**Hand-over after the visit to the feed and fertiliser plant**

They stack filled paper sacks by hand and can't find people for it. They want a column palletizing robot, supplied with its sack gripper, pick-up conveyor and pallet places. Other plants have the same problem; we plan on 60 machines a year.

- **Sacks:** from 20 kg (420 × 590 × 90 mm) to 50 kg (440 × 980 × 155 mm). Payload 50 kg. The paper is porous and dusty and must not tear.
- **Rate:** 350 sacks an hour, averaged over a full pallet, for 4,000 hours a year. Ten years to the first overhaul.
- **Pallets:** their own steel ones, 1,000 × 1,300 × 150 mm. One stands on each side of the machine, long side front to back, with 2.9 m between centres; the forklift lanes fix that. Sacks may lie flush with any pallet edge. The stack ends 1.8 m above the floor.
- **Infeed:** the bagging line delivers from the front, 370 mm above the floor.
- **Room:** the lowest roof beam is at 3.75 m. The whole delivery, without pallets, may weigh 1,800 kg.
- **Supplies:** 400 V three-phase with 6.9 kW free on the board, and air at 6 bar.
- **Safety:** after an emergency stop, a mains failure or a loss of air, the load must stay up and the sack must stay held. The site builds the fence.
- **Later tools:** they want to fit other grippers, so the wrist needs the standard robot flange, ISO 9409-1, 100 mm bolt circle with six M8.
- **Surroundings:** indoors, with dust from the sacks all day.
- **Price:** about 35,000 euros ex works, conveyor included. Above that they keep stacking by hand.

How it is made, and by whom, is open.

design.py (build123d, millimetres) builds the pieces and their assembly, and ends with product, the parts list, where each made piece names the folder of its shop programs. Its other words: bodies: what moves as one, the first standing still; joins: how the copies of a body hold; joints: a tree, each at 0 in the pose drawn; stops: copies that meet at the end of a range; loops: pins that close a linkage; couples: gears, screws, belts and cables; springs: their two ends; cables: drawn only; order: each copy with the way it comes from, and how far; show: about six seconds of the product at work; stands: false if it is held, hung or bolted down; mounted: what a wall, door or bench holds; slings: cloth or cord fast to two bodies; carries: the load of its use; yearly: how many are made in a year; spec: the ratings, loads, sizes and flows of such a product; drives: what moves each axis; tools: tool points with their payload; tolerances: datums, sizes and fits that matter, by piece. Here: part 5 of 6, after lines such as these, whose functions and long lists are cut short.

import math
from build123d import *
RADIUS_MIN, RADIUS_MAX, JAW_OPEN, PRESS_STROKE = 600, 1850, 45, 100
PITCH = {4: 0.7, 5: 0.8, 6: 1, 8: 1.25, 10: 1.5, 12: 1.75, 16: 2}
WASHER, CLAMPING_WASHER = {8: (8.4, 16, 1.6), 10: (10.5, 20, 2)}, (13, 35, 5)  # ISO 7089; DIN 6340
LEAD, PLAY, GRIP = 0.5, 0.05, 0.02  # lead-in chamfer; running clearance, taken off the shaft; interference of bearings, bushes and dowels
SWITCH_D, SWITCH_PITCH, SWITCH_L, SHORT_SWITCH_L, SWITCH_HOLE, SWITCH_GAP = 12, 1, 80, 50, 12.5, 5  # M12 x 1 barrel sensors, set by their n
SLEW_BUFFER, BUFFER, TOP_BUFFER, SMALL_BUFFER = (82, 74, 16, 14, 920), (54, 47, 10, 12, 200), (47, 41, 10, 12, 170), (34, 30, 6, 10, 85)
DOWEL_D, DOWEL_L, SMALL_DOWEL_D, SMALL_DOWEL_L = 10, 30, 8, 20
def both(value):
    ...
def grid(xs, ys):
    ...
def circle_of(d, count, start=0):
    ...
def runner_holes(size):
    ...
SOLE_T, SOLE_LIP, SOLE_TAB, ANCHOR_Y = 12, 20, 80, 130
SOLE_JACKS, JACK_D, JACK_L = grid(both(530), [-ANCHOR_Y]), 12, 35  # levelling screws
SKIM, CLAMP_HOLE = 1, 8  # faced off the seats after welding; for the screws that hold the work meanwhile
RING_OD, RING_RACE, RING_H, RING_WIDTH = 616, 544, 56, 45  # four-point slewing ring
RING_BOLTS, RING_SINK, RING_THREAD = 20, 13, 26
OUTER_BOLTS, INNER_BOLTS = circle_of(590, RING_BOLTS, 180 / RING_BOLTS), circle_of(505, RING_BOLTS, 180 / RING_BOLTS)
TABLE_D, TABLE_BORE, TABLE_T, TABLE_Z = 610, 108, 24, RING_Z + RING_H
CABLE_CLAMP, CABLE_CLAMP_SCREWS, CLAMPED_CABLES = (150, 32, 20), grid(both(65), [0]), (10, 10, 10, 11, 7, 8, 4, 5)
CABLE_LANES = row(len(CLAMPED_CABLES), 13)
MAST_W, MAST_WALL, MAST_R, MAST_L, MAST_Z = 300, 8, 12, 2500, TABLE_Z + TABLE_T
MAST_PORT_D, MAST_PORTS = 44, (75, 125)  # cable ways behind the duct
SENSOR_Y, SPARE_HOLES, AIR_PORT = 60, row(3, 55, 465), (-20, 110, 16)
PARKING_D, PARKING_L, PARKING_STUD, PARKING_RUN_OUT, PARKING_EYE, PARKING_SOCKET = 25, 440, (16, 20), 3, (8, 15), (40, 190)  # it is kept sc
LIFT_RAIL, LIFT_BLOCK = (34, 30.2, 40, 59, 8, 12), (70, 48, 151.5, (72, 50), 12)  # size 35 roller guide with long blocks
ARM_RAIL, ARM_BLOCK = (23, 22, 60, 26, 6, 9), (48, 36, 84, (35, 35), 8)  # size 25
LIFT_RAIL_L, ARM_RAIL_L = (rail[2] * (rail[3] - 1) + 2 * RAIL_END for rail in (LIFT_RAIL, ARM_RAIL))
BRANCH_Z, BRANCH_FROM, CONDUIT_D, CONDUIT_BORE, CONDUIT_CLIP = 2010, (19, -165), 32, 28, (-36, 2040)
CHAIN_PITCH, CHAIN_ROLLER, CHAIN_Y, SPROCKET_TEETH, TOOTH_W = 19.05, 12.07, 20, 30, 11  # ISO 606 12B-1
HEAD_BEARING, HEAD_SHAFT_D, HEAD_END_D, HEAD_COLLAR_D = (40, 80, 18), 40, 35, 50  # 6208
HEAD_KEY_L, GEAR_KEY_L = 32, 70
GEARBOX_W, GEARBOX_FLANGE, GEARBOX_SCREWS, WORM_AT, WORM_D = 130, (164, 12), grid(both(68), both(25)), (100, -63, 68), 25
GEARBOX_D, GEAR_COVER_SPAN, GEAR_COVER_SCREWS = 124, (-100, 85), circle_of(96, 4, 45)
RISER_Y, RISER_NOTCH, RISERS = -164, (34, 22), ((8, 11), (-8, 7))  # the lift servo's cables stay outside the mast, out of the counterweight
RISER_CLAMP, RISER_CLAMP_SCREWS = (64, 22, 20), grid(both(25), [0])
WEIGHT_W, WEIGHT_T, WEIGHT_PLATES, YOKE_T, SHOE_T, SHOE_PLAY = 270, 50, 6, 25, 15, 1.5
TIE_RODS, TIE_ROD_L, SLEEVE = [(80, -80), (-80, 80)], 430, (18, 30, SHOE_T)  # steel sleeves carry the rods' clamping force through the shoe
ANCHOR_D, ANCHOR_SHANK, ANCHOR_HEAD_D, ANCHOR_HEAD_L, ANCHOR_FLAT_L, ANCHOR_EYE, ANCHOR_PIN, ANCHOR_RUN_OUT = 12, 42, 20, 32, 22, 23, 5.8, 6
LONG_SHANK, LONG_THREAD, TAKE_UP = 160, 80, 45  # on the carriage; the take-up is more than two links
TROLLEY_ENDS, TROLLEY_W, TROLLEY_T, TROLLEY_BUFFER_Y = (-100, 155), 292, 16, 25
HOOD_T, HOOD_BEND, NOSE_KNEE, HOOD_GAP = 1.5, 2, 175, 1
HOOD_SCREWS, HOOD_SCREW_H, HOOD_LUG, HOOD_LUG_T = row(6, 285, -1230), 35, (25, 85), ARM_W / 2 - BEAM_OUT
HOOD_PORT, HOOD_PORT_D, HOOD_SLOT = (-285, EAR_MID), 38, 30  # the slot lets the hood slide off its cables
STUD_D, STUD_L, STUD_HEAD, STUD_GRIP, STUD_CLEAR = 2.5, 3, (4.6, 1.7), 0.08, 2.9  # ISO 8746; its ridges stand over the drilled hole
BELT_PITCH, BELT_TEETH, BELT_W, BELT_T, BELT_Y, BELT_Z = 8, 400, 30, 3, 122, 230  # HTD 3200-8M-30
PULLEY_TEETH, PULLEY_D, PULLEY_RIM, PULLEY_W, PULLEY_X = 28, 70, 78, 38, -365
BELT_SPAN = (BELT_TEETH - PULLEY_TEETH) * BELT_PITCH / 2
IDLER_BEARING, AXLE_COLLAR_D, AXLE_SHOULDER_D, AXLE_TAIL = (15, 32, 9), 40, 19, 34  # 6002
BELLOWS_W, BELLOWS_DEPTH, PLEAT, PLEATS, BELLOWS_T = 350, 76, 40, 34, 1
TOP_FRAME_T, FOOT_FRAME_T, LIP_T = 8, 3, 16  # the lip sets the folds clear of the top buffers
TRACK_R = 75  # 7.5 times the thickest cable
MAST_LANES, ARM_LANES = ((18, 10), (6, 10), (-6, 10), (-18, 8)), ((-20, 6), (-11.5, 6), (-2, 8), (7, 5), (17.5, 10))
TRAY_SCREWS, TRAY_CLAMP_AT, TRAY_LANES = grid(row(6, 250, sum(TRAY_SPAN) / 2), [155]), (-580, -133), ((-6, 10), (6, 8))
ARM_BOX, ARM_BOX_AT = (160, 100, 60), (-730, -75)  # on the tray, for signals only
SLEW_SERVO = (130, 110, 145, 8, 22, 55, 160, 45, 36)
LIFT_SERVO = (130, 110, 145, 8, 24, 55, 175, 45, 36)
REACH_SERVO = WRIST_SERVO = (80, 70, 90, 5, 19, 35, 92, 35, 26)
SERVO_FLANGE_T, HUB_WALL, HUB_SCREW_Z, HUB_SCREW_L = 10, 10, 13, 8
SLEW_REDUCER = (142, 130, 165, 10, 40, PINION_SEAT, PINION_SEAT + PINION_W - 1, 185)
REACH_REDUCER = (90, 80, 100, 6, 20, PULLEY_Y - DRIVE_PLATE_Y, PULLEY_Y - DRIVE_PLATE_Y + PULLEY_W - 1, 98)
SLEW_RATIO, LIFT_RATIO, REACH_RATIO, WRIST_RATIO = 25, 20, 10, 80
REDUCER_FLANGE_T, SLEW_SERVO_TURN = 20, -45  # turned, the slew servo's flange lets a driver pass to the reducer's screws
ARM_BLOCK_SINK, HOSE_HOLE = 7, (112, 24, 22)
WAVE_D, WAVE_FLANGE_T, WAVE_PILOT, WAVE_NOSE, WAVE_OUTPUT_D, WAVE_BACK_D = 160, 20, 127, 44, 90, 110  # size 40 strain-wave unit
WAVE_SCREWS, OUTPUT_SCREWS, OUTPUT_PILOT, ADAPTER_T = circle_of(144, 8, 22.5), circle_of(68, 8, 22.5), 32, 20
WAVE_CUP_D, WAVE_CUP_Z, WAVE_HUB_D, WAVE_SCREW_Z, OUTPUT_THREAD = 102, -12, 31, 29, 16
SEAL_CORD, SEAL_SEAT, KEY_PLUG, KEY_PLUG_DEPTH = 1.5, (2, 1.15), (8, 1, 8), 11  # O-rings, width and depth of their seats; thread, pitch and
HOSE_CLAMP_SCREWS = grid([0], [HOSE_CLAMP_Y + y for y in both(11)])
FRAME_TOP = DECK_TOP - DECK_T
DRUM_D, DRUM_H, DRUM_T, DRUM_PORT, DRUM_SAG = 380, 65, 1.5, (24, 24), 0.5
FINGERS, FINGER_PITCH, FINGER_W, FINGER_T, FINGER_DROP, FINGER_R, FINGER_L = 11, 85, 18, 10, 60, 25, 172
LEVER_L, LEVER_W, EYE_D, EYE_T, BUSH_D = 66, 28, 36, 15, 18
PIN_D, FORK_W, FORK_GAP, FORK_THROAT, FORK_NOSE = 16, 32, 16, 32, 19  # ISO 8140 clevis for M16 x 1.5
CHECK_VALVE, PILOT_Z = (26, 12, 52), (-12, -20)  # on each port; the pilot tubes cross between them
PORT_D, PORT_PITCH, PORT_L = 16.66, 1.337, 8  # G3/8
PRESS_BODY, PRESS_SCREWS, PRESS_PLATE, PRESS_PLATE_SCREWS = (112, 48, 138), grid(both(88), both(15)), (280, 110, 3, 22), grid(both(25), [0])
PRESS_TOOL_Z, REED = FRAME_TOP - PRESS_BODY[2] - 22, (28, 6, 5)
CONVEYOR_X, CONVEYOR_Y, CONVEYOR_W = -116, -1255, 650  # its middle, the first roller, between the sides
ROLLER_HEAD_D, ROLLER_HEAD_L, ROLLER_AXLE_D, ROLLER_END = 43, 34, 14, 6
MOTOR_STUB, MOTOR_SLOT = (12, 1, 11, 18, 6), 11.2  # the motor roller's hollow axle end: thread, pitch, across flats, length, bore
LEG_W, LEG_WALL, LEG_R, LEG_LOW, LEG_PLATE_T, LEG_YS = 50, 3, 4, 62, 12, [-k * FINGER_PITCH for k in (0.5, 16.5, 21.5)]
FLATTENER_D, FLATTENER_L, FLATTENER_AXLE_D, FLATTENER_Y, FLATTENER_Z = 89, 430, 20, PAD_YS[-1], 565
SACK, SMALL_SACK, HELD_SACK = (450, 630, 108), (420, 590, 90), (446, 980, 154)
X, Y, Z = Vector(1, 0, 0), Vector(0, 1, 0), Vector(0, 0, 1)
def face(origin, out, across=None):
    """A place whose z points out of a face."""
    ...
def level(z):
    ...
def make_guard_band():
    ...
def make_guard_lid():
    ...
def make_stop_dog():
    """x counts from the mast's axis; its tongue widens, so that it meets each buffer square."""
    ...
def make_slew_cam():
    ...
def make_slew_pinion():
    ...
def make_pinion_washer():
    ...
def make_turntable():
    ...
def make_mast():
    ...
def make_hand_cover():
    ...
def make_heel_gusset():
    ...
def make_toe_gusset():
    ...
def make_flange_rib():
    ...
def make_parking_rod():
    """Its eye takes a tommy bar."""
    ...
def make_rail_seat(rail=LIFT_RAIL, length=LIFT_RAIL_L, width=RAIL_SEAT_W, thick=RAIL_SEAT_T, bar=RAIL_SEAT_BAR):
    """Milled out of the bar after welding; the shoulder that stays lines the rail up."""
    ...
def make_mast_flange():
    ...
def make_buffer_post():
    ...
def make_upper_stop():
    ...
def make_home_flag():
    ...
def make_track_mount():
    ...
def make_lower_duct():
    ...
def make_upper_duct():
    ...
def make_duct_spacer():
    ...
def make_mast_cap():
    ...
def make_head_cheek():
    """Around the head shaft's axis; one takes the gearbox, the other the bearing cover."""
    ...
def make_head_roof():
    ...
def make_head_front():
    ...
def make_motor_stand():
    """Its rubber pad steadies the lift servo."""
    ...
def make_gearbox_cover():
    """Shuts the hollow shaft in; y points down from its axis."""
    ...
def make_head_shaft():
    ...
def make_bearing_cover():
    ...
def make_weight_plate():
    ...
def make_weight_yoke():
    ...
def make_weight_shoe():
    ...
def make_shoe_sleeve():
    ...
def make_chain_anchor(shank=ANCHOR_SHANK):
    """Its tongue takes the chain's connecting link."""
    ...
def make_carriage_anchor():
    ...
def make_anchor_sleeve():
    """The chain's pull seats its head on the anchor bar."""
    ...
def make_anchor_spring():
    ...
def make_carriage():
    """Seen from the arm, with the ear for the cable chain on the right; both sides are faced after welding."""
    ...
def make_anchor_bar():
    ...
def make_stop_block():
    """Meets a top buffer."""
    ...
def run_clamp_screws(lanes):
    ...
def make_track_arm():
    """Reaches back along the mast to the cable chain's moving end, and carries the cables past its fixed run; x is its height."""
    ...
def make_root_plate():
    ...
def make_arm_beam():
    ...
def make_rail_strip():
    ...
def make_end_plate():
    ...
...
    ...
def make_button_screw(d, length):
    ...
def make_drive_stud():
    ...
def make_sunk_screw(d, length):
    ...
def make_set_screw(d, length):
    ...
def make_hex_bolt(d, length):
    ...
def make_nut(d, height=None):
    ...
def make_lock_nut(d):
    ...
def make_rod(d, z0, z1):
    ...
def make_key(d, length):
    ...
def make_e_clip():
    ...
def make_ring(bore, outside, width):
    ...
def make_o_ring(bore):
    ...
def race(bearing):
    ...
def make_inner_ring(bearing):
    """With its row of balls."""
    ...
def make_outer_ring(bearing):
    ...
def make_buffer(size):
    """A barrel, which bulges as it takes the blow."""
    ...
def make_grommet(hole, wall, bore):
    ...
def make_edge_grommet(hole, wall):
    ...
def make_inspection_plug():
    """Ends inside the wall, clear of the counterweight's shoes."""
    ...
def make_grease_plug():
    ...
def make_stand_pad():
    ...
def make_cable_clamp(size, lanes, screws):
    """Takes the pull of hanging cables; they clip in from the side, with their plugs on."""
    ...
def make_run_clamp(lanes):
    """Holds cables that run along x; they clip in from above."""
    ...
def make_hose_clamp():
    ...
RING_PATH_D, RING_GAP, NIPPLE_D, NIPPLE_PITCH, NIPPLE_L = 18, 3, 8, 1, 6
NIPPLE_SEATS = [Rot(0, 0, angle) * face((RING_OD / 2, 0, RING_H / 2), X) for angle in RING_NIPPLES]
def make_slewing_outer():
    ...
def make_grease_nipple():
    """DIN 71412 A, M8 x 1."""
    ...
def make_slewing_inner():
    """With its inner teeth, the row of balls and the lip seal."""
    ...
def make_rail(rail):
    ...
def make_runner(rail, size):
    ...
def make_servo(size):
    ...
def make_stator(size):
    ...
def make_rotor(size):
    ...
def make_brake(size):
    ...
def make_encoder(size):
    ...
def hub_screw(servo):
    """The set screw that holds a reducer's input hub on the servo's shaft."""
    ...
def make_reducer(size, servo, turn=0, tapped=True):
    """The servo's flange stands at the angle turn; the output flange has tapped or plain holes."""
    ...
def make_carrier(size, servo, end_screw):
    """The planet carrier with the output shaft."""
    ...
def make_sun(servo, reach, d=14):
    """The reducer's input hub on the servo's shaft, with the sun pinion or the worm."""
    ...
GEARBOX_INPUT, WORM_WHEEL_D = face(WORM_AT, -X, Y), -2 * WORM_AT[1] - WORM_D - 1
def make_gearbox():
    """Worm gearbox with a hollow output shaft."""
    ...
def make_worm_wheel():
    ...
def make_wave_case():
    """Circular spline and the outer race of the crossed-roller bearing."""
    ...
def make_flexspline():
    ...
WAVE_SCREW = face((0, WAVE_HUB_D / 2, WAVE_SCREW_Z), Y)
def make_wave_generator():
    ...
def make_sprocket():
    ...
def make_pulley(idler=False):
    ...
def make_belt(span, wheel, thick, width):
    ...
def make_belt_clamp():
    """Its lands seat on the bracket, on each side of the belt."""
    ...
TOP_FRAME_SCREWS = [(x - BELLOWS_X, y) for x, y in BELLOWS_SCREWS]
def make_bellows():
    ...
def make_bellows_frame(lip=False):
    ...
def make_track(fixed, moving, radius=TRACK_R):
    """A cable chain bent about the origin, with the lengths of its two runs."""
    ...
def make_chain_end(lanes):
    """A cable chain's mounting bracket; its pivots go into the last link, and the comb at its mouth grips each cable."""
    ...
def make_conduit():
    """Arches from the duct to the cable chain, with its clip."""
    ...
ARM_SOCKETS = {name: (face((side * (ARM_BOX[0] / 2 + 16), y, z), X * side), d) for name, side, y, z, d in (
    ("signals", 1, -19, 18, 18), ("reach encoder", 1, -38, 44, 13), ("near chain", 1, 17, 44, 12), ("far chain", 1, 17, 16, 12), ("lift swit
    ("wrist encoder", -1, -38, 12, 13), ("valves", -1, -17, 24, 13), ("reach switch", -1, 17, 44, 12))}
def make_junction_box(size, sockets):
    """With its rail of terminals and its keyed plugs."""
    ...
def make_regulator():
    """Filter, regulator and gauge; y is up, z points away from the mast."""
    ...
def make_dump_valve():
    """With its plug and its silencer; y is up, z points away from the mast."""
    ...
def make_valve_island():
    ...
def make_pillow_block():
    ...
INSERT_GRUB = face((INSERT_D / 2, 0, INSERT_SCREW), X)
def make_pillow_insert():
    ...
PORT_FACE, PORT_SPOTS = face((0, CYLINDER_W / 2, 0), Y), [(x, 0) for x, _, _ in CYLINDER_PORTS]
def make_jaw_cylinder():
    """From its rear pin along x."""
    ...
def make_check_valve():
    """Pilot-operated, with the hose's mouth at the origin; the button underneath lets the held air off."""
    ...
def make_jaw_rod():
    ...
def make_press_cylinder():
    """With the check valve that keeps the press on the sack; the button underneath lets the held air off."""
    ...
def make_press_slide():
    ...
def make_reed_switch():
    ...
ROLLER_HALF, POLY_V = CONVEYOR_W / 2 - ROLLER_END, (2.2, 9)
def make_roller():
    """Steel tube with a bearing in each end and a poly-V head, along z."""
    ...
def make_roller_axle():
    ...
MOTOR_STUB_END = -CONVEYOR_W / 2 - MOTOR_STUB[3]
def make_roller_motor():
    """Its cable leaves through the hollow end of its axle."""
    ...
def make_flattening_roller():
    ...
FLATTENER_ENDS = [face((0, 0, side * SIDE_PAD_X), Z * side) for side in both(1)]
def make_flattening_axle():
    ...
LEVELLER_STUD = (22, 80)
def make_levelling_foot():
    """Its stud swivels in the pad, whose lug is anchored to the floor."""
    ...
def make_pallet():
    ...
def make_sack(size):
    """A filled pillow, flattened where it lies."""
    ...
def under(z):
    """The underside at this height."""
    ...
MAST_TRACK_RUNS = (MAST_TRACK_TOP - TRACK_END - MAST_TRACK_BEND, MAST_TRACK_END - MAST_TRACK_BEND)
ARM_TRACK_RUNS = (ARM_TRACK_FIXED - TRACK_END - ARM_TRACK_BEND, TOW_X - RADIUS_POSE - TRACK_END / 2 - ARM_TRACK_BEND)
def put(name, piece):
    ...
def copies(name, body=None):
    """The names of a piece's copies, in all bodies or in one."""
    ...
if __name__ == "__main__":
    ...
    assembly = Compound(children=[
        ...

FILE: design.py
        *put("Slew reducer", make_reducer(SLEW_REDUCER, SLEW_SERVO, SLEW_SERVO_TURN, tapped=False)),  # Slew reducer
        *put("Slew reducer screw", make_cap_screw(10, 35)),  # Slew reducer screw
        *put("Slew servo", make_servo(SLEW_SERVO)),  # Slew servo
        *put("Slew stator", make_stator(SLEW_SERVO)),  # Slew stator
        *put("Slew brake", make_brake(SLEW_SERVO)),  # Slew brake
        *put("Slew encoder", make_encoder(SLEW_SERVO)),  # Slew encoder
        *put("Slew servo screw", make_cap_screw(8, 25)),  # Slew servo screw
        *put("Slewing outer ring", make_slewing_outer()),  # Slewing outer ring
        *put("Grease nipple", make_grease_nipple()),  # Grease nipple
        *put("Ring dowel", make_rod(DOWEL_D, 0, DOWEL_L)),  # Ring dowel
        *put("Outer ring screw", make_cap_screw(12, 50)),  # Outer ring screw
        *put("Guard band", make_guard_band()),  # Guard band
        *put("Guard lid", make_guard_lid()),  # Guard lid
        *put("Guard screw", make_button_screw(5, 12)),  # Guard screw
        *put("Comb side", make_comb_side()),  # Comb side
        *put("Drive side", make_drive_side()),  # Drive side
        *put("Conveyor leg", make_conveyor_leg()),  # Conveyor leg
        *put("Leg plate", make_leg_plate()),  # Leg plate
        *put("Conveyor tie", make_conveyor_tie()),  # Conveyor tie
        *put("Levelling foot", make_levelling_foot()),  # Levelling foot
        *put("Foot nut", make_nut(12)),  # Foot nut
        *put("Roller axle", make_roller_axle()),  # Roller axle
        *put("Roller motor", make_roller_motor()),  # Roller motor
        *put("Roller screw", make_button_screw(8, 16)),  # Roller screw
        *put("Roller nut", make_nut(12, 6)),  # Roller nut
        *put("Roller belt", make_belt(FINGER_PITCH, ROLLER_HEAD_D, *POLY_V)),  # Roller belt
        *put("Belt guard", make_belt_guard()),  # Belt guard
        *put("Belt guard screw", make_button_screw(4, 6)),  # Belt guard screw
        *put("Photocell", make_rod(SWITCH_D, -SWITCH_L, 0)),  # Photocell
        *put("End stop", make_end_stop()),  # End stop
        *put("Side pad", make_side_pad()),  # Side pad
        *put("Post screw", make_button_screw(6, 35)),  # Post screw
        *put("Upright screw", make_button_screw(6, 25)),  # Upright screw
        *put("Pad nut", make_nut(6)),  # Pad nut
        *put("Guide post", make_guide_post()),  # Guide post
        *put("Side guide", make_side_guide()),  # Side guide
        *put("Short guide arm", make_short_guide_arm()),  # Short guide arm
        *put("Long guide arm", make_long_guide_arm()),  # Long guide arm
        *put("Guide washer", make_ring(*WASHER[8])),  # Guide washer
        *put("Guide screw", make_cap_screw(8, 20)),  # Guide screw
        *put("Roller upright", make_roller_upright()),  # Roller upright
        *put("Flattening axle", make_flattening_axle()),  # Flattening axle
        *put("Flattener washer", make_ring(*WASHER[10])),  # Flattener washer
        *put("Flattener screw", make_cap_screw(10, 25)),  # Flattener screw
        *put("Flattening roller", make_flattening_roller()),  # Flattening roller
        *put("Guide beam", make_guide_beam()),  # Guide beam
        *put("Pallet", make_pallet()),  # Pallet
        *put("Sack", make_sack(SACK)),  # Sack
        *put("Small sack", make_sack(SMALL_SACK)),  # Small sack
        *put("Slew carrier", make_carrier(SLEW_REDUCER, SLEW_SERVO, 10)),  # Slew carrier
        *put("Slew pinion", make_slew_pinion()),  # Slew pinion
        *put("Pinion washer", make_pinion_washer()),  # Pinion washer
        *put("Pinion screw", make_sunk_screw(10, 25)),  # Pinion screw
        *put("Slew rotor", make_rotor(SLEW_SERVO)),  # Slew rotor
        *put("Slew sun", make_sun(SLEW_SERVO, 90)),  # Slew sun
        *put("Hub set screw", make_set_screw(6, 8)),  # Hub set screw
        *put("Slewing inner ring", make_slewing_inner()),  # Slewing inner ring
        *put("Turntable", make_turntable()),  # Turntable
        *put("Turntable screw", make_cap_screw(12, 45)),  # Turntable screw
        *put("Slew cam", make_slew_cam()),  # Slew cam
        *put("Grease plug", make_grease_plug()),  # Grease plug
        *put("Cable clamp", make_cable_clamp(CABLE_CLAMP, zip(CABLE_LANES, CLAMPED_CABLES), CABLE_CLAMP_SCREWS)),  # Cable clamp
        *put("Cable clamp screw", make_cap_screw(6, 35)),  # Cable clamp screw
        *put("Inspection plug", make_inspection_plug()),  # Inspection plug
        *put("Mast grommet", make_edge_grommet(MAST_PORT_D, MAST_WALL)),  # Mast grommet
        *put("Air grommet", make_edge_grommet(AIR_PORT[2], MAST_WALL)),  # Air grommet
        *put("Riser clamp", make_cable_clamp(RISER_CLAMP, RISERS, RISER_CLAMP_SCREWS)),  # Riser clamp
        *put("Riser clamp screw", make_cap_screw(6, 30)),  # Riser clamp screw
        *put("Parking rod", make_parking_rod()),  # Parking rod
        *put("Stop dog", make_stop_dog()),  # Stop dog
        *put("Dog screw", make_cap_screw(16, 70)),  # Dog screw
        *put("Mast", make_mast()),  # Mast
        *put("Heel gusset", make_heel_gusset()),  # Heel gusset
        *put("Toe gusset", make_toe_gusset()),  # Toe gusset
        *put("Rail seat", make_rail_seat()),  # Rail seat
        *put("Hand cover", make_hand_cover()),  # Hand cover
        *put("Hand cover screw", make_button_screw(6, 10)),  # Hand cover screw
        *put("Buffer post", make_buffer_post()),  # Buffer post
        *put("Upper stop", make_upper_stop()),  # Upper stop
        *put("Lift buffer", make_buffer(BUFFER)),  # Lift buffer
        *put("Top buffer", make_buffer(TOP_BUFFER)),  # Top buffer
        *put("Weight buffer", make_buffer(BUFFER)),  # Weight buffer
        *put("Home flag", make_home_flag()),  # Home flag
        *put("Flag screw", make_sunk_screw(6, 16)),  # Flag screw
        *put("Track mount", make_track_mount()),  # Track mount
        *put("Mast flange", make_mast_flange()),  # Mast flange
        *put("Flange rib", make_flange_rib()),  # Flange rib
        *put("Lift rail", make_rail(LIFT_RAIL)),  # Lift rail
        *put("Lift rail screw", make_cap_screw(8, 30)),  # Lift rail screw
        *put("Lower duct", make_lower_duct()),  # Lower duct
        *put("Upper duct", make_upper_duct()),  # Upper duct
        *put("Duct spacer", make_duct_spacer()),  # Duct spacer
        *put("Duct screw", make_button_screw(5, 40)),  # Duct screw
        *put("Conduit", make_conduit()),  # Conduit
        *put("Conduit screw", make_button_screw(5, 10)),  # Conduit screw
        *put("Mast cable chain", make_track(*MAST_TRACK_RUNS)),  # Mast cable chain
        *put("Chain end", make_chain_end(MAST_LANES)),  # Chain end
        *put("Chain end screw", make_button_screw(4, 8)),  # Chain end screw
        *put("Air regulator", make_regulator()),  # Air regulator
        *put("Regulator screw", make_cap_screw(6, 10)),  # Regulator screw
        *put("Dump valve", make_dump_valve()),  # Dump valve
        *put("Dump valve screw", make_cap_screw(5, 35)),  # Dump valve screw
        *put("Mast cap", make_mast_cap()),  # Mast cap
        *put("Cap screw", make_cap_screw(8, 30)),  # Cap screw
        *put("Head cheek", make_head_cheek()),  # Head cheek
        *put("Cheek screw", make_cap_screw(10, 30)),  # Cheek screw
        *put("Cheek dowel", make_rod(SMALL_DOWEL_D, 0, SMALL_DOWEL_L)),  # Cheek dowel
        *put("Head roof", make_head_roof()),  # Head roof
        *put("Roof screw", make_cap_screw(6, 20)),  # Roof screw
        *put("Head front", make_head_front()),  # Head front
        *put("Front screw", make_button_screw(5, 12)),  # Front screw
        *put("Head outer ring", make_outer_ring(HEAD_BEARING)),  # Head outer ring
        *put("Bearing cover", make_bearing_cover()),  # Bearing cover
        *put("Cover screw", make_cap_screw(6, 20)),  # Cover screw
        *put("Lift reducer", make_gearbox()),  # Lift reducer
        *put("Lift reducer screw", make_cap_screw(8, 25)),  # Lift reducer screw
        *put("Gearbox cover", make_gearbox_cover()),  # Gearbox cover
        *put("Gearbox cover screw", make_button_screw(6, 10)),  # Gearbox cover screw
        *put("Motor stand", make_motor_stand()),  # Motor stand
        *put("Stand screw", make_cap_screw(6, 12)),  # Stand screw
        *put("Stand pad", make_stand_pad()),  # Stand pad
        *put("Lift servo", make_servo(LIFT_SERVO)),  # Lift servo
        *put("Lift stator", make_stator(LIFT_SERVO)),  # Lift stator
        *put("Lift brake", make_brake(LIFT_SERVO)),  # Lift brake
        *put("Lift encoder", make_encoder(LIFT_SERVO)),  # Lift encoder
        *put("Lift servo screw", make_cap_screw(8, 25)),  # Lift servo screw
        *put("Bellows", make_bellows()),  # Bellows
        *put("Bellows top frame", make_bellows_frame()),  # Bellows top frame
        *put("Bellows top screw", make_cap_screw(5, 20)),  # Bellows top screw
        *put("Head shaft", make_head_shaft()),  # Head shaft
        *put("Sprocket key", make_key(HEAD_SHAFT_D, HEAD_KEY_L)),  # Sprocket key
        *put("Reducer key", make_key(HEAD_END_D, GEAR_KEY_L)),  # Reducer key
        *put("Sprocket", make_sprocket()),  # Sprocket
        *put("Head inner ring", make_inner_ring(HEAD_BEARING)),  # Head inner ring
        *put("Lift worm wheel", make_worm_wheel()),  # Lift worm wheel
        *put("Lift rotor", make_rotor(LIFT_SERVO)),  # Lift rotor
        *put("Lift worm", make_sun(LIFT_SERVO, 90, WORM_D)),  # Lift worm
        *put("Weight shoe", make_weight_shoe()),  # Weight shoe
        *put("Shoe sleeve", make_shoe_sleeve()),  # Shoe sleeve
        *put("Weight plate", make_weight_plate()),  # Weight plate
        *put("Weight yoke", make_weight_yoke()),  # Weight yoke
        *put("Tie rod", make_rod(16, -TIE_ROD_L, 0)),  # Tie rod
        *put("Tie rod nut", make_lock_nut(16)),  # Tie rod nut
        *put("Chain anchor", make_chain_anchor()),  # Chain anchor
        *put("Anchor nut", make_nut(12)),  # Anchor nut
        *put("Lift block", make_runner(LIFT_RAIL, LIFT_BLOCK)),  # Lift block
        *put("Carriage", make_carriage()),  # Carriage
        *put("Lift block screw", make_cap_screw(8, 20)),  # Lift block screw
        *put("Anchor bar", make_anchor_bar()),  # Anchor bar
        *put("Stop block", make_stop_block()),  # Stop block
        *put("Carriage anchor", make_carriage_anchor()),  # Carriage anchor
        *put("Anchor spring", make_anchor_spring()),  # Anchor spring
        *put("Anchor sleeve", make_anchor_sleeve()),  # Anchor sleeve
        *put("Chain switch", make_rod(SWITCH_D, -SHORT_SWITCH_L, 0)),  # Chain switch
        *put("Lift switch", make_rod(SWITCH_D, -SWITCH_L, 0)),  # Lift switch
        *put("Root dowel", make_rod(DOWEL_D, 0, DOWEL_L)),  # Root dowel
        *put("Bellows foot frame", make_bellows_frame(lip=True)),  # Bellows foot frame
        *put("Bellows foot screw", make_button_screw(5, 25)),  # Bellows foot screw
        *put("Track arm", make_track_arm()),  # Track arm
        *put("Track arm screw", make_cap_screw(6, 16)),  # Track arm screw
        *put("Run clamp", make_run_clamp(MAST_LANES)),  # Run clamp
        *put("Run clamp screw", make_button_screw(5, 12)),  # Run clamp screw
        *put("Root plate", make_root_plate()),  # Root plate
        *put("Root screw", make_cap_screw(12, 35)),  # Root screw
        *put("Arm beam", make_arm_beam()),  # Arm beam
        *put("Rail strip", make_rail_strip()),  # Rail strip
        *put("End plate", make_end_plate()),  # End plate
        *put("Arm knee", make_arm_knee()),  # Arm knee
        *put("Arm tie", make_arm_tie()),  # Arm tie
        *put("Reach cam", make_reach_cam()),  # Reach cam
        *put("Hood lug", make_hood_lug()),  # Hood lug
        *put("Drive plate", make_drive_plate()),  # Drive plate
        *put("Idler plate", make_idler_plate()),  # Idler plate
        *put("Jack lug", make_jack_lug()),  # Jack lug
        *put("Arm rail", make_rail(ARM_RAIL)),  # Arm rail
        *put("Arm rail screw", make_cap_screw(6, 20)),  # Arm rail screw
        *put("Reach switch", make_rod(SWITCH_D, -SHORT_SWITCH_L, 0)),  # Reach switch
        *put("Reach reducer", make_reducer(REACH_REDUCER, REACH_SERVO)),  # Reach reducer
        *put("Reach reducer screw", make_cap_screw(6, 20)),  # Reach reducer screw
        *put("Reach servo", make_servo(REACH_SERVO)),  # Reach servo
        *put("Reach stator", make_stator(REACH_SERVO)),  # Reach stator
        *put("Reach brake", make_brake(REACH_SERVO)),  # Reach brake
        *put("Reach encoder", make_encoder(REACH_SERVO)),  # Reach encoder
        *put("Reach servo screw", make_cap_screw(5, 20)),  # Reach servo screw
        *put("Idler axle", make_idler_axle()),  # Idler axle
        *put("Clamping washer", make_ring(*CLAMPING_WASHER)),  # Clamping washer
        *put("Axle nut", make_lock_nut(12)),  # Axle nut
        *put("Jack screw", make_hex_bolt(6, 60)),  # Jack screw
        *put("Jack nut", make_nut(6)),  # Jack nut
        *put("Idler inner ring", make_ring(IDLER_BEARING[0], race(IDLER_BEARING), IDLER_BEARING[2])),  # Idler inner ring
        *put("Idler spacer", make_idler_spacer()),  # Idler spacer
        *put("Axle washer", make_axle_washer()),  # Axle washer
        *put("Axle screw", make_cap_screw(6, 16)),  # Axle screw
        *put("Reach belt", make_belt(BELT_SPAN, PULLEY_D, BELT_T, BELT_W)),  # Reach belt
        *put("Arm cable chain", make_track(*ARM_TRACK_RUNS)),  # Arm cable chain
        *put("Arm chain end", make_chain_end(ARM_LANES)),  # Arm chain end
        *put("Track tray", make_track_tray()),  # Track tray
        *put("Tray lug", make_tray_lug()),  # Tray lug
        *put("Tray screw", make_button_screw(4, 6)),  # Tray screw
        *put("Tray clamp", make_run_clamp(TRAY_LANES)),  # Tray clamp
        *put("Tray clamp screw", make_button_screw(5, 12)),  # Tray clamp screw
        *put("Arm box", make_junction_box(ARM_BOX, ARM_SOCKETS.values())),  # Arm box
        *put("Arm box screw", make_cap_screw(6, 16)),  # Arm box screw
        *put("Arm box nut", make_nut(6)),  # Arm box nut
        *put("Near hood", make_near_hood()),  # Near hood
        *put("Far hood", make_far_hood()),  # Far hood
        *put("Nose", make_nose()),  # Nose
        *put("Hood screw", make_button_screw(5, 8)),  # Hood screw
        *put("Hood grommet", make_grommet(HOOD_PORT_D, HOOD_T, HOOD_PORT_D - 6)),  # Hood grommet
        *put("Rating plate", make_rating_plate()),  # Rating plate
        *put("Drive stud", make_drive_stud()),  # Drive stud
        *put("Reach carrier", make_carrier(REACH_REDUCER, REACH_SERVO, 6)),  # Reach carrier
        *put("Drive pulley", make_pulley()),  # Drive pulley
        *put("Pulley washer", make_pulley_washer()),  # Pulley washer
        *put("Pulley screw", make_cap_screw(6, 16)),  # Pulley screw
        *put("Reach rotor", make_rotor(REACH_SERVO)),  # Reach rotor
        *put("Reach sun", make_sun(REACH_SERVO, 25)),  # Reach sun
        *put("Idler pulley", make_pulley(idler=True)),  # Idler pulley
        *put("Idler outer ring", make_ring(race(IDLER_BEARING) + 2 * PLAY, *IDLER_BEARING[1:])),  # Idler outer ring
        *put("Arm block", make_runner(ARM_RAIL, ARM_BLOCK)),  # Arm block
        *put("Trolley", make_trolley()),  # Trolley
        *put("Arm block screw", make_cap_screw(6, 16)),  # Arm block screw
        *put("Trolley buffer", make_buffer(SMALL_BUFFER)),  # Trolley buffer
        *put("Belt post", make_belt_post()),  # Belt post
        *put("Post dowel", make_rod(SMALL_DOWEL_D, 0, SMALL_DOWEL_L)),  # Post dowel
        *put("Belt bracket", make_belt_bracket()),  # Belt bracket
        *put("Track bracket", make_track_bracket()),  # Track bracket
        *put("Switch bracket", make_switch_bracket()),  # Switch bracket
        *put("Belt bracket screw", make_cap_screw(10, 35)),  # Belt bracket screw
        *put("Switch bracket screw", make_cap_screw(8, 16)),  # Switch bracket screw
        *put("Trolley grommet", make_edge_grommet(HOSE_HOLE[2], TROLLEY_T)),  # Trolley grommet
        *put("Belt clamp", make_belt_clamp()),  # Belt clamp
        *put("Clamp screw", make_cap_screw(5, 20)),  # Clamp screw
        *put("Wrist gear", make_wave_case()),  # Wrist gear
        *put("Motor adapter", make_motor_adapter()),  # Motor adapter
        *put("Gear seal", make_o_ring(WAVE_BACK_D)),  # Gear seal
        *put("Servo seal", make_o_ring(WRIST_SERVO[1])),  # Servo seal
        *put("Key plug", make_set_screw(KEY_PLUG[0], KEY_PLUG[2])),  # Key plug
        *put("Wrist gear screw", make_cap_screw(8, 55)),  # Wrist gear screw
        *put("Wrist servo", make_servo(WRIST_SERVO)),  # Wrist servo
        *put("Wrist stator", make_stator(WRIST_SERVO)),  # Wrist stator
        *put("Wrist brake", make_brake(WRIST_SERVO)),  # Wrist brake
        *put("Wrist encoder", make_encoder(WRIST_SERVO)),  # Wrist encoder
        *put("Wrist servo screw", make_cap_screw(5, 20)),  # Wrist servo screw
        *put("Hose keeper", make_hose_keeper()),  # Hose keeper
        *put("Keeper screw", make_button_screw(5, 12)),  # Keeper screw
        *put("Hose clamp", make_hose_clamp()),  # Hose clamp
        *put("Hose clamp screw", make_button_screw(5, 12)),  # Hose clamp screw
        *put("Wrist rotor", make_rotor(WRIST_SERVO)),  # Wrist rotor
        *put("Wave generator", make_wave_generator()),  # Wave generator
        *put("Wave set screw", make_set_screw(4, 6)),  # Wave set screw
        *put("Flexspline", make_flexspline()),  # Flexspline
        *put("Wrist hub", make_wrist_hub()),  # Wrist hub
        *put("Hub screw", make_cap_screw(10, 25)),  # Hub screw
        *put("Tool dowel", make_rod(SMALL_DOWEL_D, 0, SMALL_DOWEL_L)),  # Tool dowel
        *put("Neck flange", make_neck_flange()),  # Neck flange
        *put("Tool screw", make_cap_screw(8, 25)),  # Tool screw
        *put("Neck", make_neck()),  # Neck
        *put("Deck", make_deck()),  # Deck
        *put("Hose drum", make_hose_drum()),  # Hose drum
        *put("Drum grommet", make_edge_grommet(DRUM_PORT[1], DRUM_T + DRUM_SAG)),  # Drum grommet
        *put("Eye bush", make_ring(PIN_D, BUSH_D + 2 * GRIP, EYE_T)),  # Eye bush
        *put("Frame end", make_frame_end()),  # Frame end
        *put("Frame side", make_frame_side()),  # Frame side
        *put("Frame cross", make_frame_cross()),  # Frame cross
        *put("Bearing pad", make_bearing_pad()),  # Bearing pad
        *put("Cylinder lug", make_cylinder_lug()),  # Cylinder lug

        *put("Lug boss", make_lug_boss()),  # Lug boss
        *put("Pillow block", make_pillow_block()),  # Pillow block
        *put("Pillow screw", make_cap_screw(8, 20)),  # Pillow screw
        *put("Valve island", make_valve_island()),  # Valve island
        *put("Valve screw", make_cap_screw(5, 10)),  # Valve screw
        *put("Press cylinder", make_press_cylinder()),  # Press cylinder
        *put("Press switch", make_reed_switch()),  # Press switch
        *put("Press cylinder screw", make_cap_screw(6, 16)),  # Press cylinder screw
        *put("Held sack", make_sack(HELD_SACK)),  # Held sack
        *put("Press slide", make_press_slide()),  # Press slide
        *put("Press plate", make_press_plate()),  # Press plate
        *put("Press plate screw", make_button_screw(6, 12)),  # Press plate screw
        *put("Jaw shaft", make_jaw_shaft()),  # Jaw shaft
        *put("Jaw arm", make_jaw_arm()),  # Jaw arm
        *put("Jaw lever", make_jaw_lever()),  # Jaw lever
        *put("Finger bar", make_finger_bar()),  # Finger bar
        *put("Finger", make_finger()),  # Finger
        *put("Pillow insert", make_pillow_insert()),  # Pillow insert
        *put("Insert set screw", make_set_screw(5, 5)),  # Insert set screw
        *put("Jaw cylinder", make_jaw_cylinder()),  # Jaw cylinder
        *put("Jaw switch", make_reed_switch()),  # Jaw switch
        *put("Check valve", make_check_valve()),  # Check valve
        *put("Rear pin", make_rear_pin()),  # Rear pin
        *put("Clevis pin", make_clevis_pin()),  # Clevis pin
        *put("Pin clip", make_e_clip()),  # Pin clip
        *put("Jaw rod", make_jaw_rod()),  # Jaw rod
        *put("Roller", make_roller()),  # Roller
        *put("Motor roller", make_roller()),  # Motor roller
    ])


# ================================================================ the product
def point(place, x=0, y=0, z=0):
    return [round(v, 3) + 0 for v in (place * Pos(x, y, z)).position]


def way(place, direction):
    return [round(v, 6) + 0 for v in (place * Pos(direction)).position - place.position]


def made(material, finish, *names):
    return {name: {"folder": name.lower().replace(" ", "_"), "material": material, "finish": finish} for name in names}


def standard(size, *names):
    return {name: {"bought": size} for name in names}


def bought(what, material, finish, grams, threads=()):
    return {"bought": what, "material": material, "finish": finish, "grams": grams, **({"threads": list(threads)} if threads else {})}


def thread(male, d, start, end, pitch=None):
    return {"male": male, "d": d, "pitch": pitch or PITCH[d], "from": list(start), "to": list(end)}


def tapped(on, spots, d, depth):
    return [thread(False, d, point(on, x, y), point(on, x, y, -depth)) for x, y in spots]


def servo(axis, what, grams):
    parts = (("servo", "aluminium", "black paint"), ("stator", "copper", "copper"), ("rotor", "steel", "steel"), ("encoder", "PA6", "black plastic"), ("brake", "steel", "black paint"))
    return {f"{axis} {part}": bought(f"{what}, PTC thermal protector", material, finish, g) for (part, material, finish), g in zip(parts, grams)}


def motor_threads(size, motor, turn=0):
    return tapped(Rot(0, 0, turn) * under(-size[7]), circle_of(motor[2], 4, 45), motor[3], 18)


def buffer(size):
    return bought(f"TPE profile damper {size[0]} x {size[1]}, M{size[2]}, {size[4]} J", "rubber", "black rubber", round(size[0] * size[1] / 25),
                  [thread(True, size[2], (0, 0, 0), (0, 0, -size[3]))])


def hub_threads(motor):
    return tapped(hub_screw(motor), [(0, 0)], 6, HUB_SCREW_L)


def runner_threads(rail, size):
    return tapped(level(size[1]), runner_holes(size), rail[4], size[4])


STEEL, STRONG_STEEL, SHEET, ALUMINIUM = "mild steel S235", "structural steel S355", "steel DC01", "aluminium 6061-T6"
ORANGE, GREY, WHITE, PALE, SILVER, BROWN = "#f07d22 paint", "#565d61 paint", "#e6e5e1 paint", "#cfcabb paint", "#b9bbba paint", "#6b3c1b paint"
SLEWING_RING = "four-point ball slewing ring 616 x 56, inner teeth m5 z91, lip seals, two grease nipples"
SLEW_GEAR = f"planetary reducer size 142, {SLEW_RATIO}:1, 650 N m, tapered roller output bearings for 12.5 kN"
LIFT_GEAR = f"servo worm gearbox, centre distance 63, {LIFT_RATIO}:1, hollow shaft 35, 370 N m"
REACH_GEAR = f"planetary reducer size 90, {REACH_RATIO}:1, 60 N m"
WRIST_GEAR = f"strain wave reducer size 40, {WRIST_RATIO}:1, 268 N m, with sealed crossed-roller bearing for 450 N m of tilt"
SMALL_SERVO = "AC servo motor 400 V 750 W, 2.4 N m, 3000 rpm, 24 V spring brake 3.2 N m, 23-bit absolute encoder"
BELLOWS = f"way-cover bellows {BELLOWS_W} x {BELLOWS_DEPTH}, coated fabric heat-welded to PVC stiffeners, {PLEATS} pleats of {PLEAT} mm fold, with end frames"
CABLE_CHAIN, CHAIN_END = f"cable chain 23 x 50, R{TRACK_R}, with separators", "cable chain mounting bracket 23 x 50 with strain-relief comb"
JAW_CYLINDER = "pneumatic cylinder ISO 15552, 63 x 50, 10 bar, with rear clevis MP2, rod clevis and two reed switches 24 V"
PRESS_CYLINDER = f"guided pneumatic cylinder 32 x {PRESS_STROKE}, 10 bar, with two reed switches 24 V and a pilot-operated check valve with bleed button on its upper port"
FLATTENING_ROLLER, PROXIMITY = f"conveyor roller {FLATTENER_D} x {FLATTENER_L} on a long axle", "inductive proximity sensor M12, 24 V, normally closed, 8 mm range on all metals"
ROLLER, DRIVE_ROLLER = "conveyor roller 50 x 650, poly-V head", "motor roller 50 x 650, 48 V 50 W, 0.5 m/s, poly-V head, hollow axle end M12 x 1 with flats"
SWITCH_THREAD, SHORT_SWITCH_THREAD = ([thread(True, SWITCH_D, (0, 0, 0), (0, 0, -length), SWITCH_PITCH)] for length in (SWITCH_L, SHORT_SWITCH_L))
AXLE_THREADS = [t for side in both(1) for t in tapped(face((0, 0, side * CONVEYOR_W / 2), Z * side), [(0, 0)], 8, 16)]

PIECES = {
    **made(STEEL, GREY, "Sole", "Cross beam", "Beam cap", "Bottom flange", "Girder web", "Girder rib", "Top flange", "Pedestal foot", "Pedestal front", "Pedestal wall",
           "Hatch wall", "Pedestal top", "Ring seat", "Guard lug"),
    **made(SHEET, GREY, "Hatch cover"), **made(SHEET, ORANGE, "Hand cover"), **made(SHEET, SILVER, "Gearbox cover"),
    **made(STRONG_STEEL, GREY, "Stop post", "Post gusset"), **made(STRONG_STEEL, ORANGE, "Stop dog"), **made(STRONG_STEEL, PALE, "Jaw shaft", "Finger"),
    **made(STEEL, ORANGE, "Turntable", "Mast", "Heel gusset", "Toe gusset", "Rail seat", "Buffer post", "Upper stop", "Home flag", "Track mount", "Mast flange",
           "Mast cap", "Carriage", "Anchor bar", "Track arm", "Root plate", "Arm beam", "Rail strip", "End plate", "Arm knee", "Arm tie", "Hood lug", "Drive plate",
           "Idler plate", "Jack lug", "Slew cam", "Reach cam", "Flange rib", "Stop block"),
    **made(SHEET, WHITE, "Near hood", "Far hood", "Nose", "Lower duct", "Upper duct"),
    **made(SHEET, "#cfd0ce paint", "Guard band", "Guard lid"),
    **made(SHEET, "#333537 paint", "Hose drum"),
    **made(STEEL, SILVER, "Head cheek", "Head roof", "Head front"),
    **made(STEEL, "zinc steel", "Slew plate", "Duct spacer", "Bearing cover", "Axle washer", "Pulley washer", "Belt post", "Belt bracket", "Track bracket",
           "Switch bracket", "Shoe sleeve", "Track tray", "Tray lug"),
    **made(STEEL, "black paint", "Weight plate", "Weight yoke", "Motor stand"),
    **made(STEEL, PALE, "Hose keeper", "Neck flange", "Neck", "Deck", "Frame end", "Frame side", "Frame cross", "Bearing pad", "Cylinder lug", "Lug boss", "Jaw arm",
           "Jaw lever", "Finger bar", "Comb side", "Drive side", "Conveyor leg", "Leg plate", "Conveyor tie", "End stop", "Side pad", "Guide post", "Roller upright"),
    **made(SHEET, PALE, "Belt guard"),
    **made(STEEL, BROWN, "Guide beam"),
    **made("stainless steel 304", "stainless steel", "Press plate", "Side guide", "Short guide arm", "Long guide arm"),
    **made("alloy steel 42CrMo4", "blackened steel", "Slew pinion", "Chain anchor", "Carriage anchor", "Clevis pin", "Rear pin"),
    **made("steel C45", "blackened steel", "Head shaft", "Pinion washer", "Idler axle", "Idler spacer", "Wrist hub", "Anchor sleeve", "Parking rod"),
    **made("spring steel", "blackened steel", "Anchor spring"),
    **made(ALUMINIUM, "aluminium", "Trolley", "Motor adapter", "Rating plate"),
    **made("acetal (POM)", "white plastic", "Weight shoe"),

    # Screws are class 8.8 or better; those without a lock nut are set with medium thread locker
    **standard("ISO4762 M5x10", "Valve screw"),
    **standard("ISO4762 M5x20", "Reach servo screw", "Wrist servo screw", "Clamp screw", "Bellows top screw"),
    **standard("ISO4762 M5x35", "Dump valve screw"),
    **standard("ISO4762 M6x10", "Regulator screw"),
    **standard("ISO4762 M6x12", "Earth screw", "Stand screw"),
    **standard("ISO4762 M6x16", "Base box screw", "Arm box screw", "Arm block screw", "Axle screw", "Pulley screw", "Track arm screw", "Press cylinder screw"),
    **standard("ISO4762 M6x20", "Arm rail screw", "Roof screw", "Cover screw", "Reach reducer screw"),
    **standard("ISO4762 M6x30", "Riser clamp screw"),
    **standard("ISO4762 M6x35", "Cable clamp screw"),
    **standard("ISO4017 M6x60", "Jack screw"),
    **standard("ISO4762 M8x16", "Switch bracket screw"),
    **standard("ISO4762 M8x20", "Lift block screw", "Pillow screw", "Guide screw"),
    **standard("ISO4762 M8x25", "Slew servo screw", "Lift servo screw", "Lift reducer screw", "Tool screw"),
    **standard("ISO4762 M8x30", "Lift rail screw", "Cap screw"),
    **standard("ISO4762 M8x55", "Wrist gear screw"),
    **standard("ISO4762 M10x25", "Hub screw", "Flattener screw"),
    **standard("ISO4762 M10x30", "Slew plate screw", "Cheek screw"),
    **standard("ISO4762 M10x35", "Slew reducer screw", "Belt bracket screw"),
    **standard("ISO4762 M12x35", "Root screw"),
    **standard("ISO4762 M12x45", "Turntable screw"),
    **standard("ISO4762 M12x50", "Outer ring screw"),
    **standard("ISO4762 M16x70", "Dog screw"),
    **standard("ISO7380 M4x6", "Belt guard screw", "Tray screw"),
    **standard("ISO7380 M4x8", "Chain end screw"),
    **standard("ISO7380 M5x8", "Hood screw"),
    **standard("ISO7380 M5x10", "Conduit screw"),
    **standard("ISO7380 M5x12", "Guard screw", "Front screw", "Keeper screw", "Hose clamp screw", "Run clamp screw", "Tray clamp screw"),
    **standard("ISO7380 M5x25", "Bellows foot screw"),
    **standard("ISO7380 M5x40", "Duct screw"),
    **standard("ISO7380 M6x10", "Hatch screw", "Hand cover screw", "Gearbox cover screw"),
    **standard("ISO7380 M6x12", "Press plate screw"),
    **standard("ISO7380 M6x25", "Upright screw"),
    **standard("ISO7380 M6x35", "Post screw"),
    **standard("ISO7380 M8x16", "Roller screw"),
    **standard("ISO10642 M6x16", "Flag screw"),
    **standard("ISO10642 M10x25", "Pinion screw"),
    **standard("ISO4026 M4x6", "Wave set screw"),
    **standard("ISO4026 M5x5", "Insert set screw"),
    **standard("ISO4026 M6x8", "Hub set screw"),
    **standard(f"ISO4017 M{JACK_D}x{JACK_L}", "Levelling screw"),
    **standard("ISO4017 M16x45", "Pedestal bolt"),
    **standard("ISO7040 M16", "Pedestal nut", "Tie rod nut"),
    **standard("ISO7040 M12", "Axle nut"),
    **standard("ISO4032 M6", "Jack nut", "Pad nut", "Arm box nut"),
    **standard("ISO4032 M12", "Anchor nut", "Foot nut", "Levelling nut"),
    **standard("ISO7089 M8", "Guide washer"),
    **standard("ISO7089 M10", "Slew plate washer", "Flattener washer"),
    **standard("ISO4035 M12x1", "Sensor nut", "Roller nut"),
    **standard(f"ROD M16x{TIE_ROD_L}", "Tie rod"),
    **standard(f"ISO2338 {DOWEL_D}x{DOWEL_L}", "Root dowel", "Ring dowel", "Slew dowel"),
    **standard(f"ISO2338 {SMALL_DOWEL_D}x{SMALL_DOWEL_L}", "Tool dowel", "Cheek dowel", "Post dowel"),
    **standard("DIN6799 12", "Pin clip"),
    **standard(f"ORING {WAVE_BACK_D}x{SEAL_CORD}", "Gear seal"),
    **standard(f"ORING {WRIST_SERVO[1]}x{SEAL_CORD}", "Servo seal"),
    **standard("BEARING 6002", "Idler inner ring", "Idler outer ring"),

    **servo("Slew", "AC servo motor 400 V 2.3 kW, 11 N m, 2000 rpm, 24 V spring brake 12 N m, 23-bit absolute encoder", (3500, 4300, 2600, 300, 2000)),
    **servo("Lift", "AC servo motor 400 V 3 kW, 14.3 N m, 2000 rpm, 24 V spring brake 20 N m, 23-bit absolute encoder", (3700, 4600, 2900, 300, 2200)),
    **servo("Reach", SMALL_SERVO, (900, 950, 680, 100, 750)),
    **servo("Wrist", f"{SMALL_SERVO}, shaft seal", (900, 950, 680, 100, 750)),
    "Slew reducer": bought(SLEW_GEAR, "steel", "#9a9c9e paint", 9800, motor_threads(SLEW_REDUCER, SLEW_SERVO, SLEW_SERVO_TURN)),
    "Slew carrier": bought(SLEW_GEAR, "steel", "steel", 5600, tapped(level(SLEW_REDUCER[6]), [(0, 0)], 10, 24)),
    "Slew sun": bought(SLEW_GEAR, "steel", "steel", 600, hub_threads(SLEW_SERVO)),
    "Lift reducer": bought(LIFT_GEAR, "aluminium", "aluminium", 5200,
                           tapped(GEARBOX_INPUT * under(0), circle_of(LIFT_SERVO[2], 4, 45), 8, 18) + tapped(level(GEARBOX_W), GEAR_COVER_SCREWS, 6, 12)),
    "Lift worm wheel": bought(LIFT_GEAR, "phosphor bronze", "bronze", 2600),
    "Lift worm": bought(LIFT_GEAR, "steel", "steel", 800, hub_threads(LIFT_SERVO)),
    "Reach reducer": bought(REACH_GEAR, "steel", "#9a9c9e paint", 2000,
                            tapped(Pos(), circle_of(REACH_REDUCER[2], 4, 45), REACH_REDUCER[3], 18) + motor_threads(REACH_REDUCER, REACH_SERVO)),
    "Reach carrier": bought(REACH_GEAR, "steel", "steel", 950, tapped(level(REACH_REDUCER[6]), [(0, 0)], 6, 24)),
    "Reach sun": bought(REACH_GEAR, "steel", "steel", 250, hub_threads(REACH_SERVO)),
    "Wrist gear": bought(WRIST_GEAR, "steel", "blackened steel", 2900),
    "Flexspline": bought(WRIST_GEAR, "steel", "steel", 1400, tapped(under(-WAVE_NOSE), OUTPUT_SCREWS, 10, OUTPUT_THREAD)),
    "Wave generator": bought(WRIST_GEAR, "steel", "steel", 700, tapped(WAVE_SCREW, [(0, 0)], 4, 6)),
    "Slewing outer ring": bought(SLEWING_RING, "steel", "steel", 19000,
                                 [thread(False, NIPPLE_D, point(seat), point(seat, z=-NIPPLE_L - 2), NIPPLE_PITCH) for seat in NIPPLE_SEATS]),
    "Grease nipple": bought(SLEWING_RING, "steel", "zinc steel", 5, [thread(True, NIPPLE_D, (0, 0, 0), (0, 0, -NIPPLE_L), NIPPLE_PITCH)]),
    "Slewing inner ring": bought(SLEWING_RING, "steel", "steel", 22000, tapped(level(RING_H), INNER_BOLTS, 12, RING_THREAD)),
    "Lift rail": bought(f"profile rail RGR35 x {LIFT_RAIL_L}", "steel", "steel", 14300),
    "Lift block": bought("linear guide block RGL35HA with wipers, roller type, light preload, C 73.1 kN, C0 142 kN", "steel", "steel", 1650, runner_threads(LIFT_RAIL, LIFT_BLOCK)),
    "Arm rail": bought(f"profile rail HGR25 x {ARM_RAIL_L}", "steel", "steel", 4930),
    "Arm block": bought("linear guide block HGL25CA with wipers", "steel", "steel", 450, runner_threads(ARM_RAIL, ARM_BLOCK)),
    "Head inner ring": bought("ball bearing 6208-2RS, 40 x 80 x 18", "steel", "steel", 110),
    "Head outer ring": bought("ball bearing 6208-2RS, 40 x 80 x 18", "steel", "steel", 260),
    "Eye bush": bought("PTFE-lined plain bush 16 x 18 x 15", "steel", "bronze", 6),
    "Pillow block": bought("pillow block bearing KP004, bore 20", "zinc", "zinc steel", 150),
    "Pillow insert": bought("pillow block bearing KP004, bore 20", "steel", "steel", 90, tapped(INSERT_GRUB, [(0, 0)], 5, 5)),
    "Sprocket": bought("sprocket 12B-1, 30 hardened teeth, bore 40 with keyway", "steel", "blackened steel", 2300),
    "Sprocket key": bought("parallel key DIN 6885 A 12 x 8 x 32", "steel", "steel", 22),
    "Reducer key": bought("parallel key DIN 6885 A 10 x 8 x 70", "steel", "steel", 43),
    "Drive stud": bought(f"grooved round-head drive stud ISO 8746 {STUD_D} x {STUD_L}", "steel", "zinc steel", 0.3),
    "Drive pulley": bought("timing pulley HTD 28-8M-30, bore 20 with keyway", "aluminium", "aluminium", 330),
    "Idler pulley": bought("timing idler pulley HTD 28-8M-30, bored 32", "aluminium", "aluminium", 280),
    "Reach belt": bought("timing belt HTD 3200-8M-30, steel cord", "rubber", "black rubber", 480),
    "Belt clamp": bought("toothed belt clamping plate 8M-30", "aluminium", "aluminium", 68),
    **{name: buffer(size) for name, size in (("Slew buffer", SLEW_BUFFER), ("Lift buffer", BUFFER), ("Weight buffer", BUFFER), ("Top buffer", TOP_BUFFER), ("Trolley buffer", SMALL_BUFFER))},
    "Key plug": bought("screw plug DIN 906 M8 x 1 with sealant", "steel", "zinc steel", 2, [thread(True, KEY_PLUG[0], (0, 0, 0), (0, 0, -KEY_PLUG[2]), KEY_PLUG[1])]),
    "Clamping washer": bought("hardened washer DIN 6340, 13 x 35 x 5", "steel", "blackened steel", 32),
    "Stand pad": bought("self-adhesive rubber pad 76 x 22 x 4", "rubber", "black rubber", 8),
    "Grease plug": bought("rubber plug 44", "rubber", "black rubber", 25),
    "Hose clamp": bought("twin hose clamp 6 and 8 with M5 inserts", "PA6", "black plastic", 28, tapped(Pos(), HOSE_CLAMP_SCREWS, 5, 12)),
    "Inspection plug": bought("rubber plug 20 with grip", "rubber", "black rubber", 15),
    "Cable clamp": bought("cable clamp, comb-type strain relief for eight cables 4 to 11", "PA6", "black plastic", 95),
    "Riser clamp": bought("cable clamp, comb-type strain relief for two cables 7 and 11", "PA6", "black plastic", 30),
    **{name: bought(f"cable clamp with M5 inserts, for {len(lanes)} cables 8 to 10", "PA6", "black plastic", grams, tapped(under(0), run_clamp_screws(lanes), 5, 12))
       for name, lanes, grams in (("Run clamp", MAST_LANES, 25), ("Tray clamp", TRAY_LANES, 18))},
    "Inlet grommet": bought("rubber grommet 54", "rubber", "black rubber", 18),
    "Hood grommet": bought("slit rubber grommet 38", "rubber", "black rubber", 6),
    **{name: bought(f"slit rubber edge grommet {d}", "rubber", "black rubber", 3) for name, d in (
        ("Mast grommet", MAST_PORT_D), ("Air grommet", AIR_PORT[2]), ("Trolley grommet", HOSE_HOLE[2]), ("Drum grommet", DRUM_PORT[1]))},
    "Earth lug": bought("ring terminal M6, 6 mm2, with toothed washer", "copper", "zinc steel", 4),
    "Bellows": bought(BELLOWS, "fabric", "black fabric", 1100),
    "Bellows top frame": bought(BELLOWS, "aluminium", "black paint", 370, tapped(level(TOP_FRAME_T), TOP_FRAME_SCREWS, 5, TOP_FRAME_T)),
    "Bellows foot frame": bought(BELLOWS, "aluminium", "black paint", 400),
    "Mast cable chain": bought(CABLE_CHAIN, "PA6", "black plastic", 410),
    "Arm cable chain": bought(CABLE_CHAIN, "PA6", "black plastic", 290),
    **{name: bought(CHAIN_END, "PA6", "black plastic", 40) for name in ("Chain end", "Arm chain end")},
    "Conduit": bought(f"cable conduit {CONDUIT_D} with clip", "PA6", "black plastic", 40),
    "Base box": bought("junction box IP65 with terminal blocks, plug sockets and a bulkhead union for the air, 500 V 32 A", "aluminium", "light grey paint", 2100),
    "Arm box": bought("junction box IP65 with 26 terminal blocks and plug sockets, 24 V 4 A", "aluminium", "light grey paint", 900),
    "Cabinet plug": bought("heavy-duty modular plug to the control cabinet, 500 V 32 A", "aluminium", "grey paint", 700),
    **{name: bought(PROXIMITY, "brass", "chrome", 35, SWITCH_THREAD) for name in ("Slew switch", "Lift switch")},
    "Reach switch": bought(f"{PROXIMITY}, short body", "brass", "chrome", 25, SHORT_SWITCH_THREAD),
    "Chain switch": bought("inductive safety sensor M12, 24 V, normally open, 4 mm range, short body", "brass", "chrome", 25, SHORT_SWITCH_THREAD),
    "Photocell": bought("photoelectric sensor M12, 24 V, 300 mm range", "brass", "chrome", 35, SWITCH_THREAD),
    "Air regulator": bought("air filter regulator G1/4 with gauge and lockable, venting shut-off valve, 10 bar", "aluminium", "black plastic", 600),
    "Dump valve": bought("safety exhaust and soft-start valve 3/2, two channels, monitored, 24 V 3 W, G1/4, with silencer, 10 bar", "aluminium", "black paint", 350),
    "Valve island": bought("valve island with IO-Link, separate valve supply and eight inputs, three 5/3 exhaust-centre solenoid valves 24 V 2 W, G1/4, with pressure switch, "
                           "throttles and a 2 bar regulator for the press", "aluminium", "aluminium", 750),
    "Jaw cylinder": bought(JAW_CYLINDER, "aluminium", "aluminium", 1800,
                           [thread(False, PORT_D, point(PORT_FACE, *spot), point(PORT_FACE, *spot, -PORT_L - 3), PORT_PITCH) for spot in PORT_SPOTS]),
    "Jaw switch": bought(JAW_CYLINDER, "PA6", "black plastic", 5),
    "Check valve": bought("pilot-operated check valve G3/8, banjo form, with bleed button, 10 bar", "aluminium", "aluminium", 45,
                          [thread(True, PORT_D, (0, -CHECK_VALVE[1], 0), (0, -CHECK_VALVE[1] - PORT_L, 0), PORT_PITCH)]),
    "Jaw rod": bought(JAW_CYLINDER, "steel", "chrome", 950),
    "Press cylinder": bought(PRESS_CYLINDER, "aluminium", "aluminium", 1640),
    "Press switch": bought(PRESS_CYLINDER, "PA6", "black plastic", 5),
    "Press slide": bought(PRESS_CYLINDER, "steel", "chrome", 1050, tapped(level(PRESS_TOOL_Z - FRAME_TOP + 10), PRESS_PLATE_SCREWS, 6, 10)),
    "Roller": bought(ROLLER, "steel", "zinc steel", 1250),
    "Roller axle": bought(ROLLER, "steel", "steel", 750, AXLE_THREADS),
    "Motor roller": bought(DRIVE_ROLLER, "steel", "zinc steel", 1250),
    "Roller motor": bought(DRIVE_ROLLER, "steel", "steel", 2300,
                           [AXLE_THREADS[1], thread(True, MOTOR_STUB[0], (0, 0, -CONVEYOR_W / 2), (0, 0, MOTOR_STUB_END), MOTOR_STUB[1])]),
    "Flattening roller": bought(FLATTENING_ROLLER, "steel", "zinc steel", 3100),
    "Flattening axle": bought(FLATTENING_ROLLER, "steel", "steel", 1650, [t for end in FLATTENER_ENDS for t in tapped(end, [(0, 0)], 10, 20)]),
    "Roller belt": bought("poly-V belt 4PJ 302", "rubber", "black rubber", 8),
    "Levelling foot": bought("levelling foot 60, M12, with fixing lug", "steel", "zinc steel", 340, [thread(True, 12, (0, 0, LEVELLER_STUD[0]), (0, 0, LEVELLER_STUD[1]))]),
    "Pallet": {**bought("steel pallet 1300 x 1000", "steel", "#8b8e8f paint", 30000), "prop": True},
    "Sack": {**bought("filled sack, 25 kg", "fabric", "#dcc09a fabric", 25000), "prop": True},
    "Small sack": {**bought("filled sack, 20 kg", "fabric", "#dcc09a fabric", 20000), "prop": True},
    "Held sack": {**bought("filled sack, 50 kg", "fabric", "#dcc09a fabric", 50000), "prop": True},
}
PIECES["Chain anchor"]["threads"] = [thread(True, ANCHOR_D, (0, 0, -ANCHOR_RUN_OUT), (0, 0, -ANCHOR_SHANK))]
PIECES["Carriage anchor"]["threads"] = [thread(True, ANCHOR_D, (0, 0, LONG_THREAD - LONG_SHANK), (0, 0, -LONG_SHANK))]
PIECES["Parking rod"]["threads"] = [thread(True, PARKING_STUD[0], (0, 0, -PARKING_RUN_OUT), (0, 0, -PARKING_STUD[1]))]
PIECES["Turntable"]["threads"] = tapped(level(TABLE_T), [PARKING_SOCKET], PARKING_STUD[0], TABLE_T + SKIM)
PIECES["Sole"]["threads"] = tapped(level(SOLE_T), SOLE_JACKS, JACK_D, SOLE_T)
PIECES["Leg plate"]["threads"] = tapped(level(LEG_PLATE_T), [(0, 0)], 12, LEG_PLATE_T)
PIECES["Weight yoke"]["threads"] = tapped(level(YOKE_T), grid([0], both(CHAIN_Y)), ANCHOR_D, YOKE_T)


# ---------------------------------------------------------------- joins: the frames are MAG-welded, the sheet pieces TIG-welded
def joined(how, name, *others):
    """Shares a piece's copies evenly among the copies of each other piece."""
    mine = copies(name) if name in PIECES else [name]
    theirs = [copies(other) if other in PIECES else [other] for other in others]
    return [[mine[k * len(mine) // n], hosts[k * len(hosts) // n], how] for hosts in theirs for n in [max(len(mine), len(hosts))] for k in range(n)]


WELDS = [
    ("Cross beam", "Sole"), ("Beam cap", "Cross beam"), ("Girder web", "Bottom flange", "Top flange"), ("Girder rib", "Girder web", "Bottom flange", "Top flange"),
    ("Girder web", "Cross beam-1", "Cross beam-2"), ("Bottom flange", "Sole-1", "Sole-2"),
    ("Pedestal front", "Pedestal foot", "Pedestal top", "Hatch wall-1", "Pedestal wall"), ("Pedestal wall", "Pedestal foot", "Pedestal top"),
    ("Hatch wall", "Pedestal foot", "Pedestal top"), ("Hatch wall-2", "Hatch wall-1", "Pedestal wall"),
    ("Pedestal top", "Ring seat", "Guard lug", "Stop post", "Post gusset"), ("Stop post", "Post gusset"), ("Guard lid", "Guard band"),
    ("Turntable", "Mast", "Slew cam", "Buffer post", "Heel gusset", "Toe gusset"),
    ("Mast", "Heel gusset", "Toe gusset", "Rail seat", "Upper stop", "Track mount", "Mast flange", "Flange rib"), ("Mast flange", "Flange rib"),
    ("Carriage", "Anchor bar", "Stop block"), ("Track tray", "Tray lug"),
    ("Arm beam-1", "Reach cam"), ("Belt post", "Belt bracket", "Track bracket"),
    ("Arm beam", "Root plate", "End plate", "Rail strip", "Arm knee", "Arm tie"), ("Root plate", "Arm knee", "Drive plate"),
    ("Arm beam-1", *copies("Hood lug")[:-len(HOOD_SCREWS)]), ("Arm beam-2", *copies("Hood lug")[-len(HOOD_SCREWS):]),
    ("Arm beam-2", "Drive plate", "Idler plate", "Jack lug"), ("Jack lug", "Idler plate"), ("Near hood", "Far hood"), ("Nose", "Near hood", "Far hood"),
    ("Neck", "Neck flange", "Deck"), ("Deck", "Frame cross", "Frame side", "Hose drum"), ("Frame side-1", "Frame end", "Frame cross"), ("Frame side-2", "Frame end", "Frame cross"),
    ("Cylinder lug", "Frame cross", "Lug boss"), ("Frame end-1", "Bearing pad-1", "Bearing pad-4"), ("Frame end-2", "Bearing pad-2", "Bearing pad-3"),
    ("Jaw shaft", "Jaw arm", "Jaw lever"), ("Finger bar", "Jaw arm", "Finger"),
    ("Leg plate", "Conveyor leg"), ("Comb side", "End stop", *copies("Conveyor leg")[:3], *copies("Side pad")[:3]),
    ("Drive side", "End stop", *copies("Conveyor leg")[3:], *copies("Side pad")[3:]), *zip(2 * copies("Conveyor tie"), copies("Conveyor leg")),
    ("Side guide-1", "Short guide arm"), ("Side guide-2", "Long guide arm"),
]
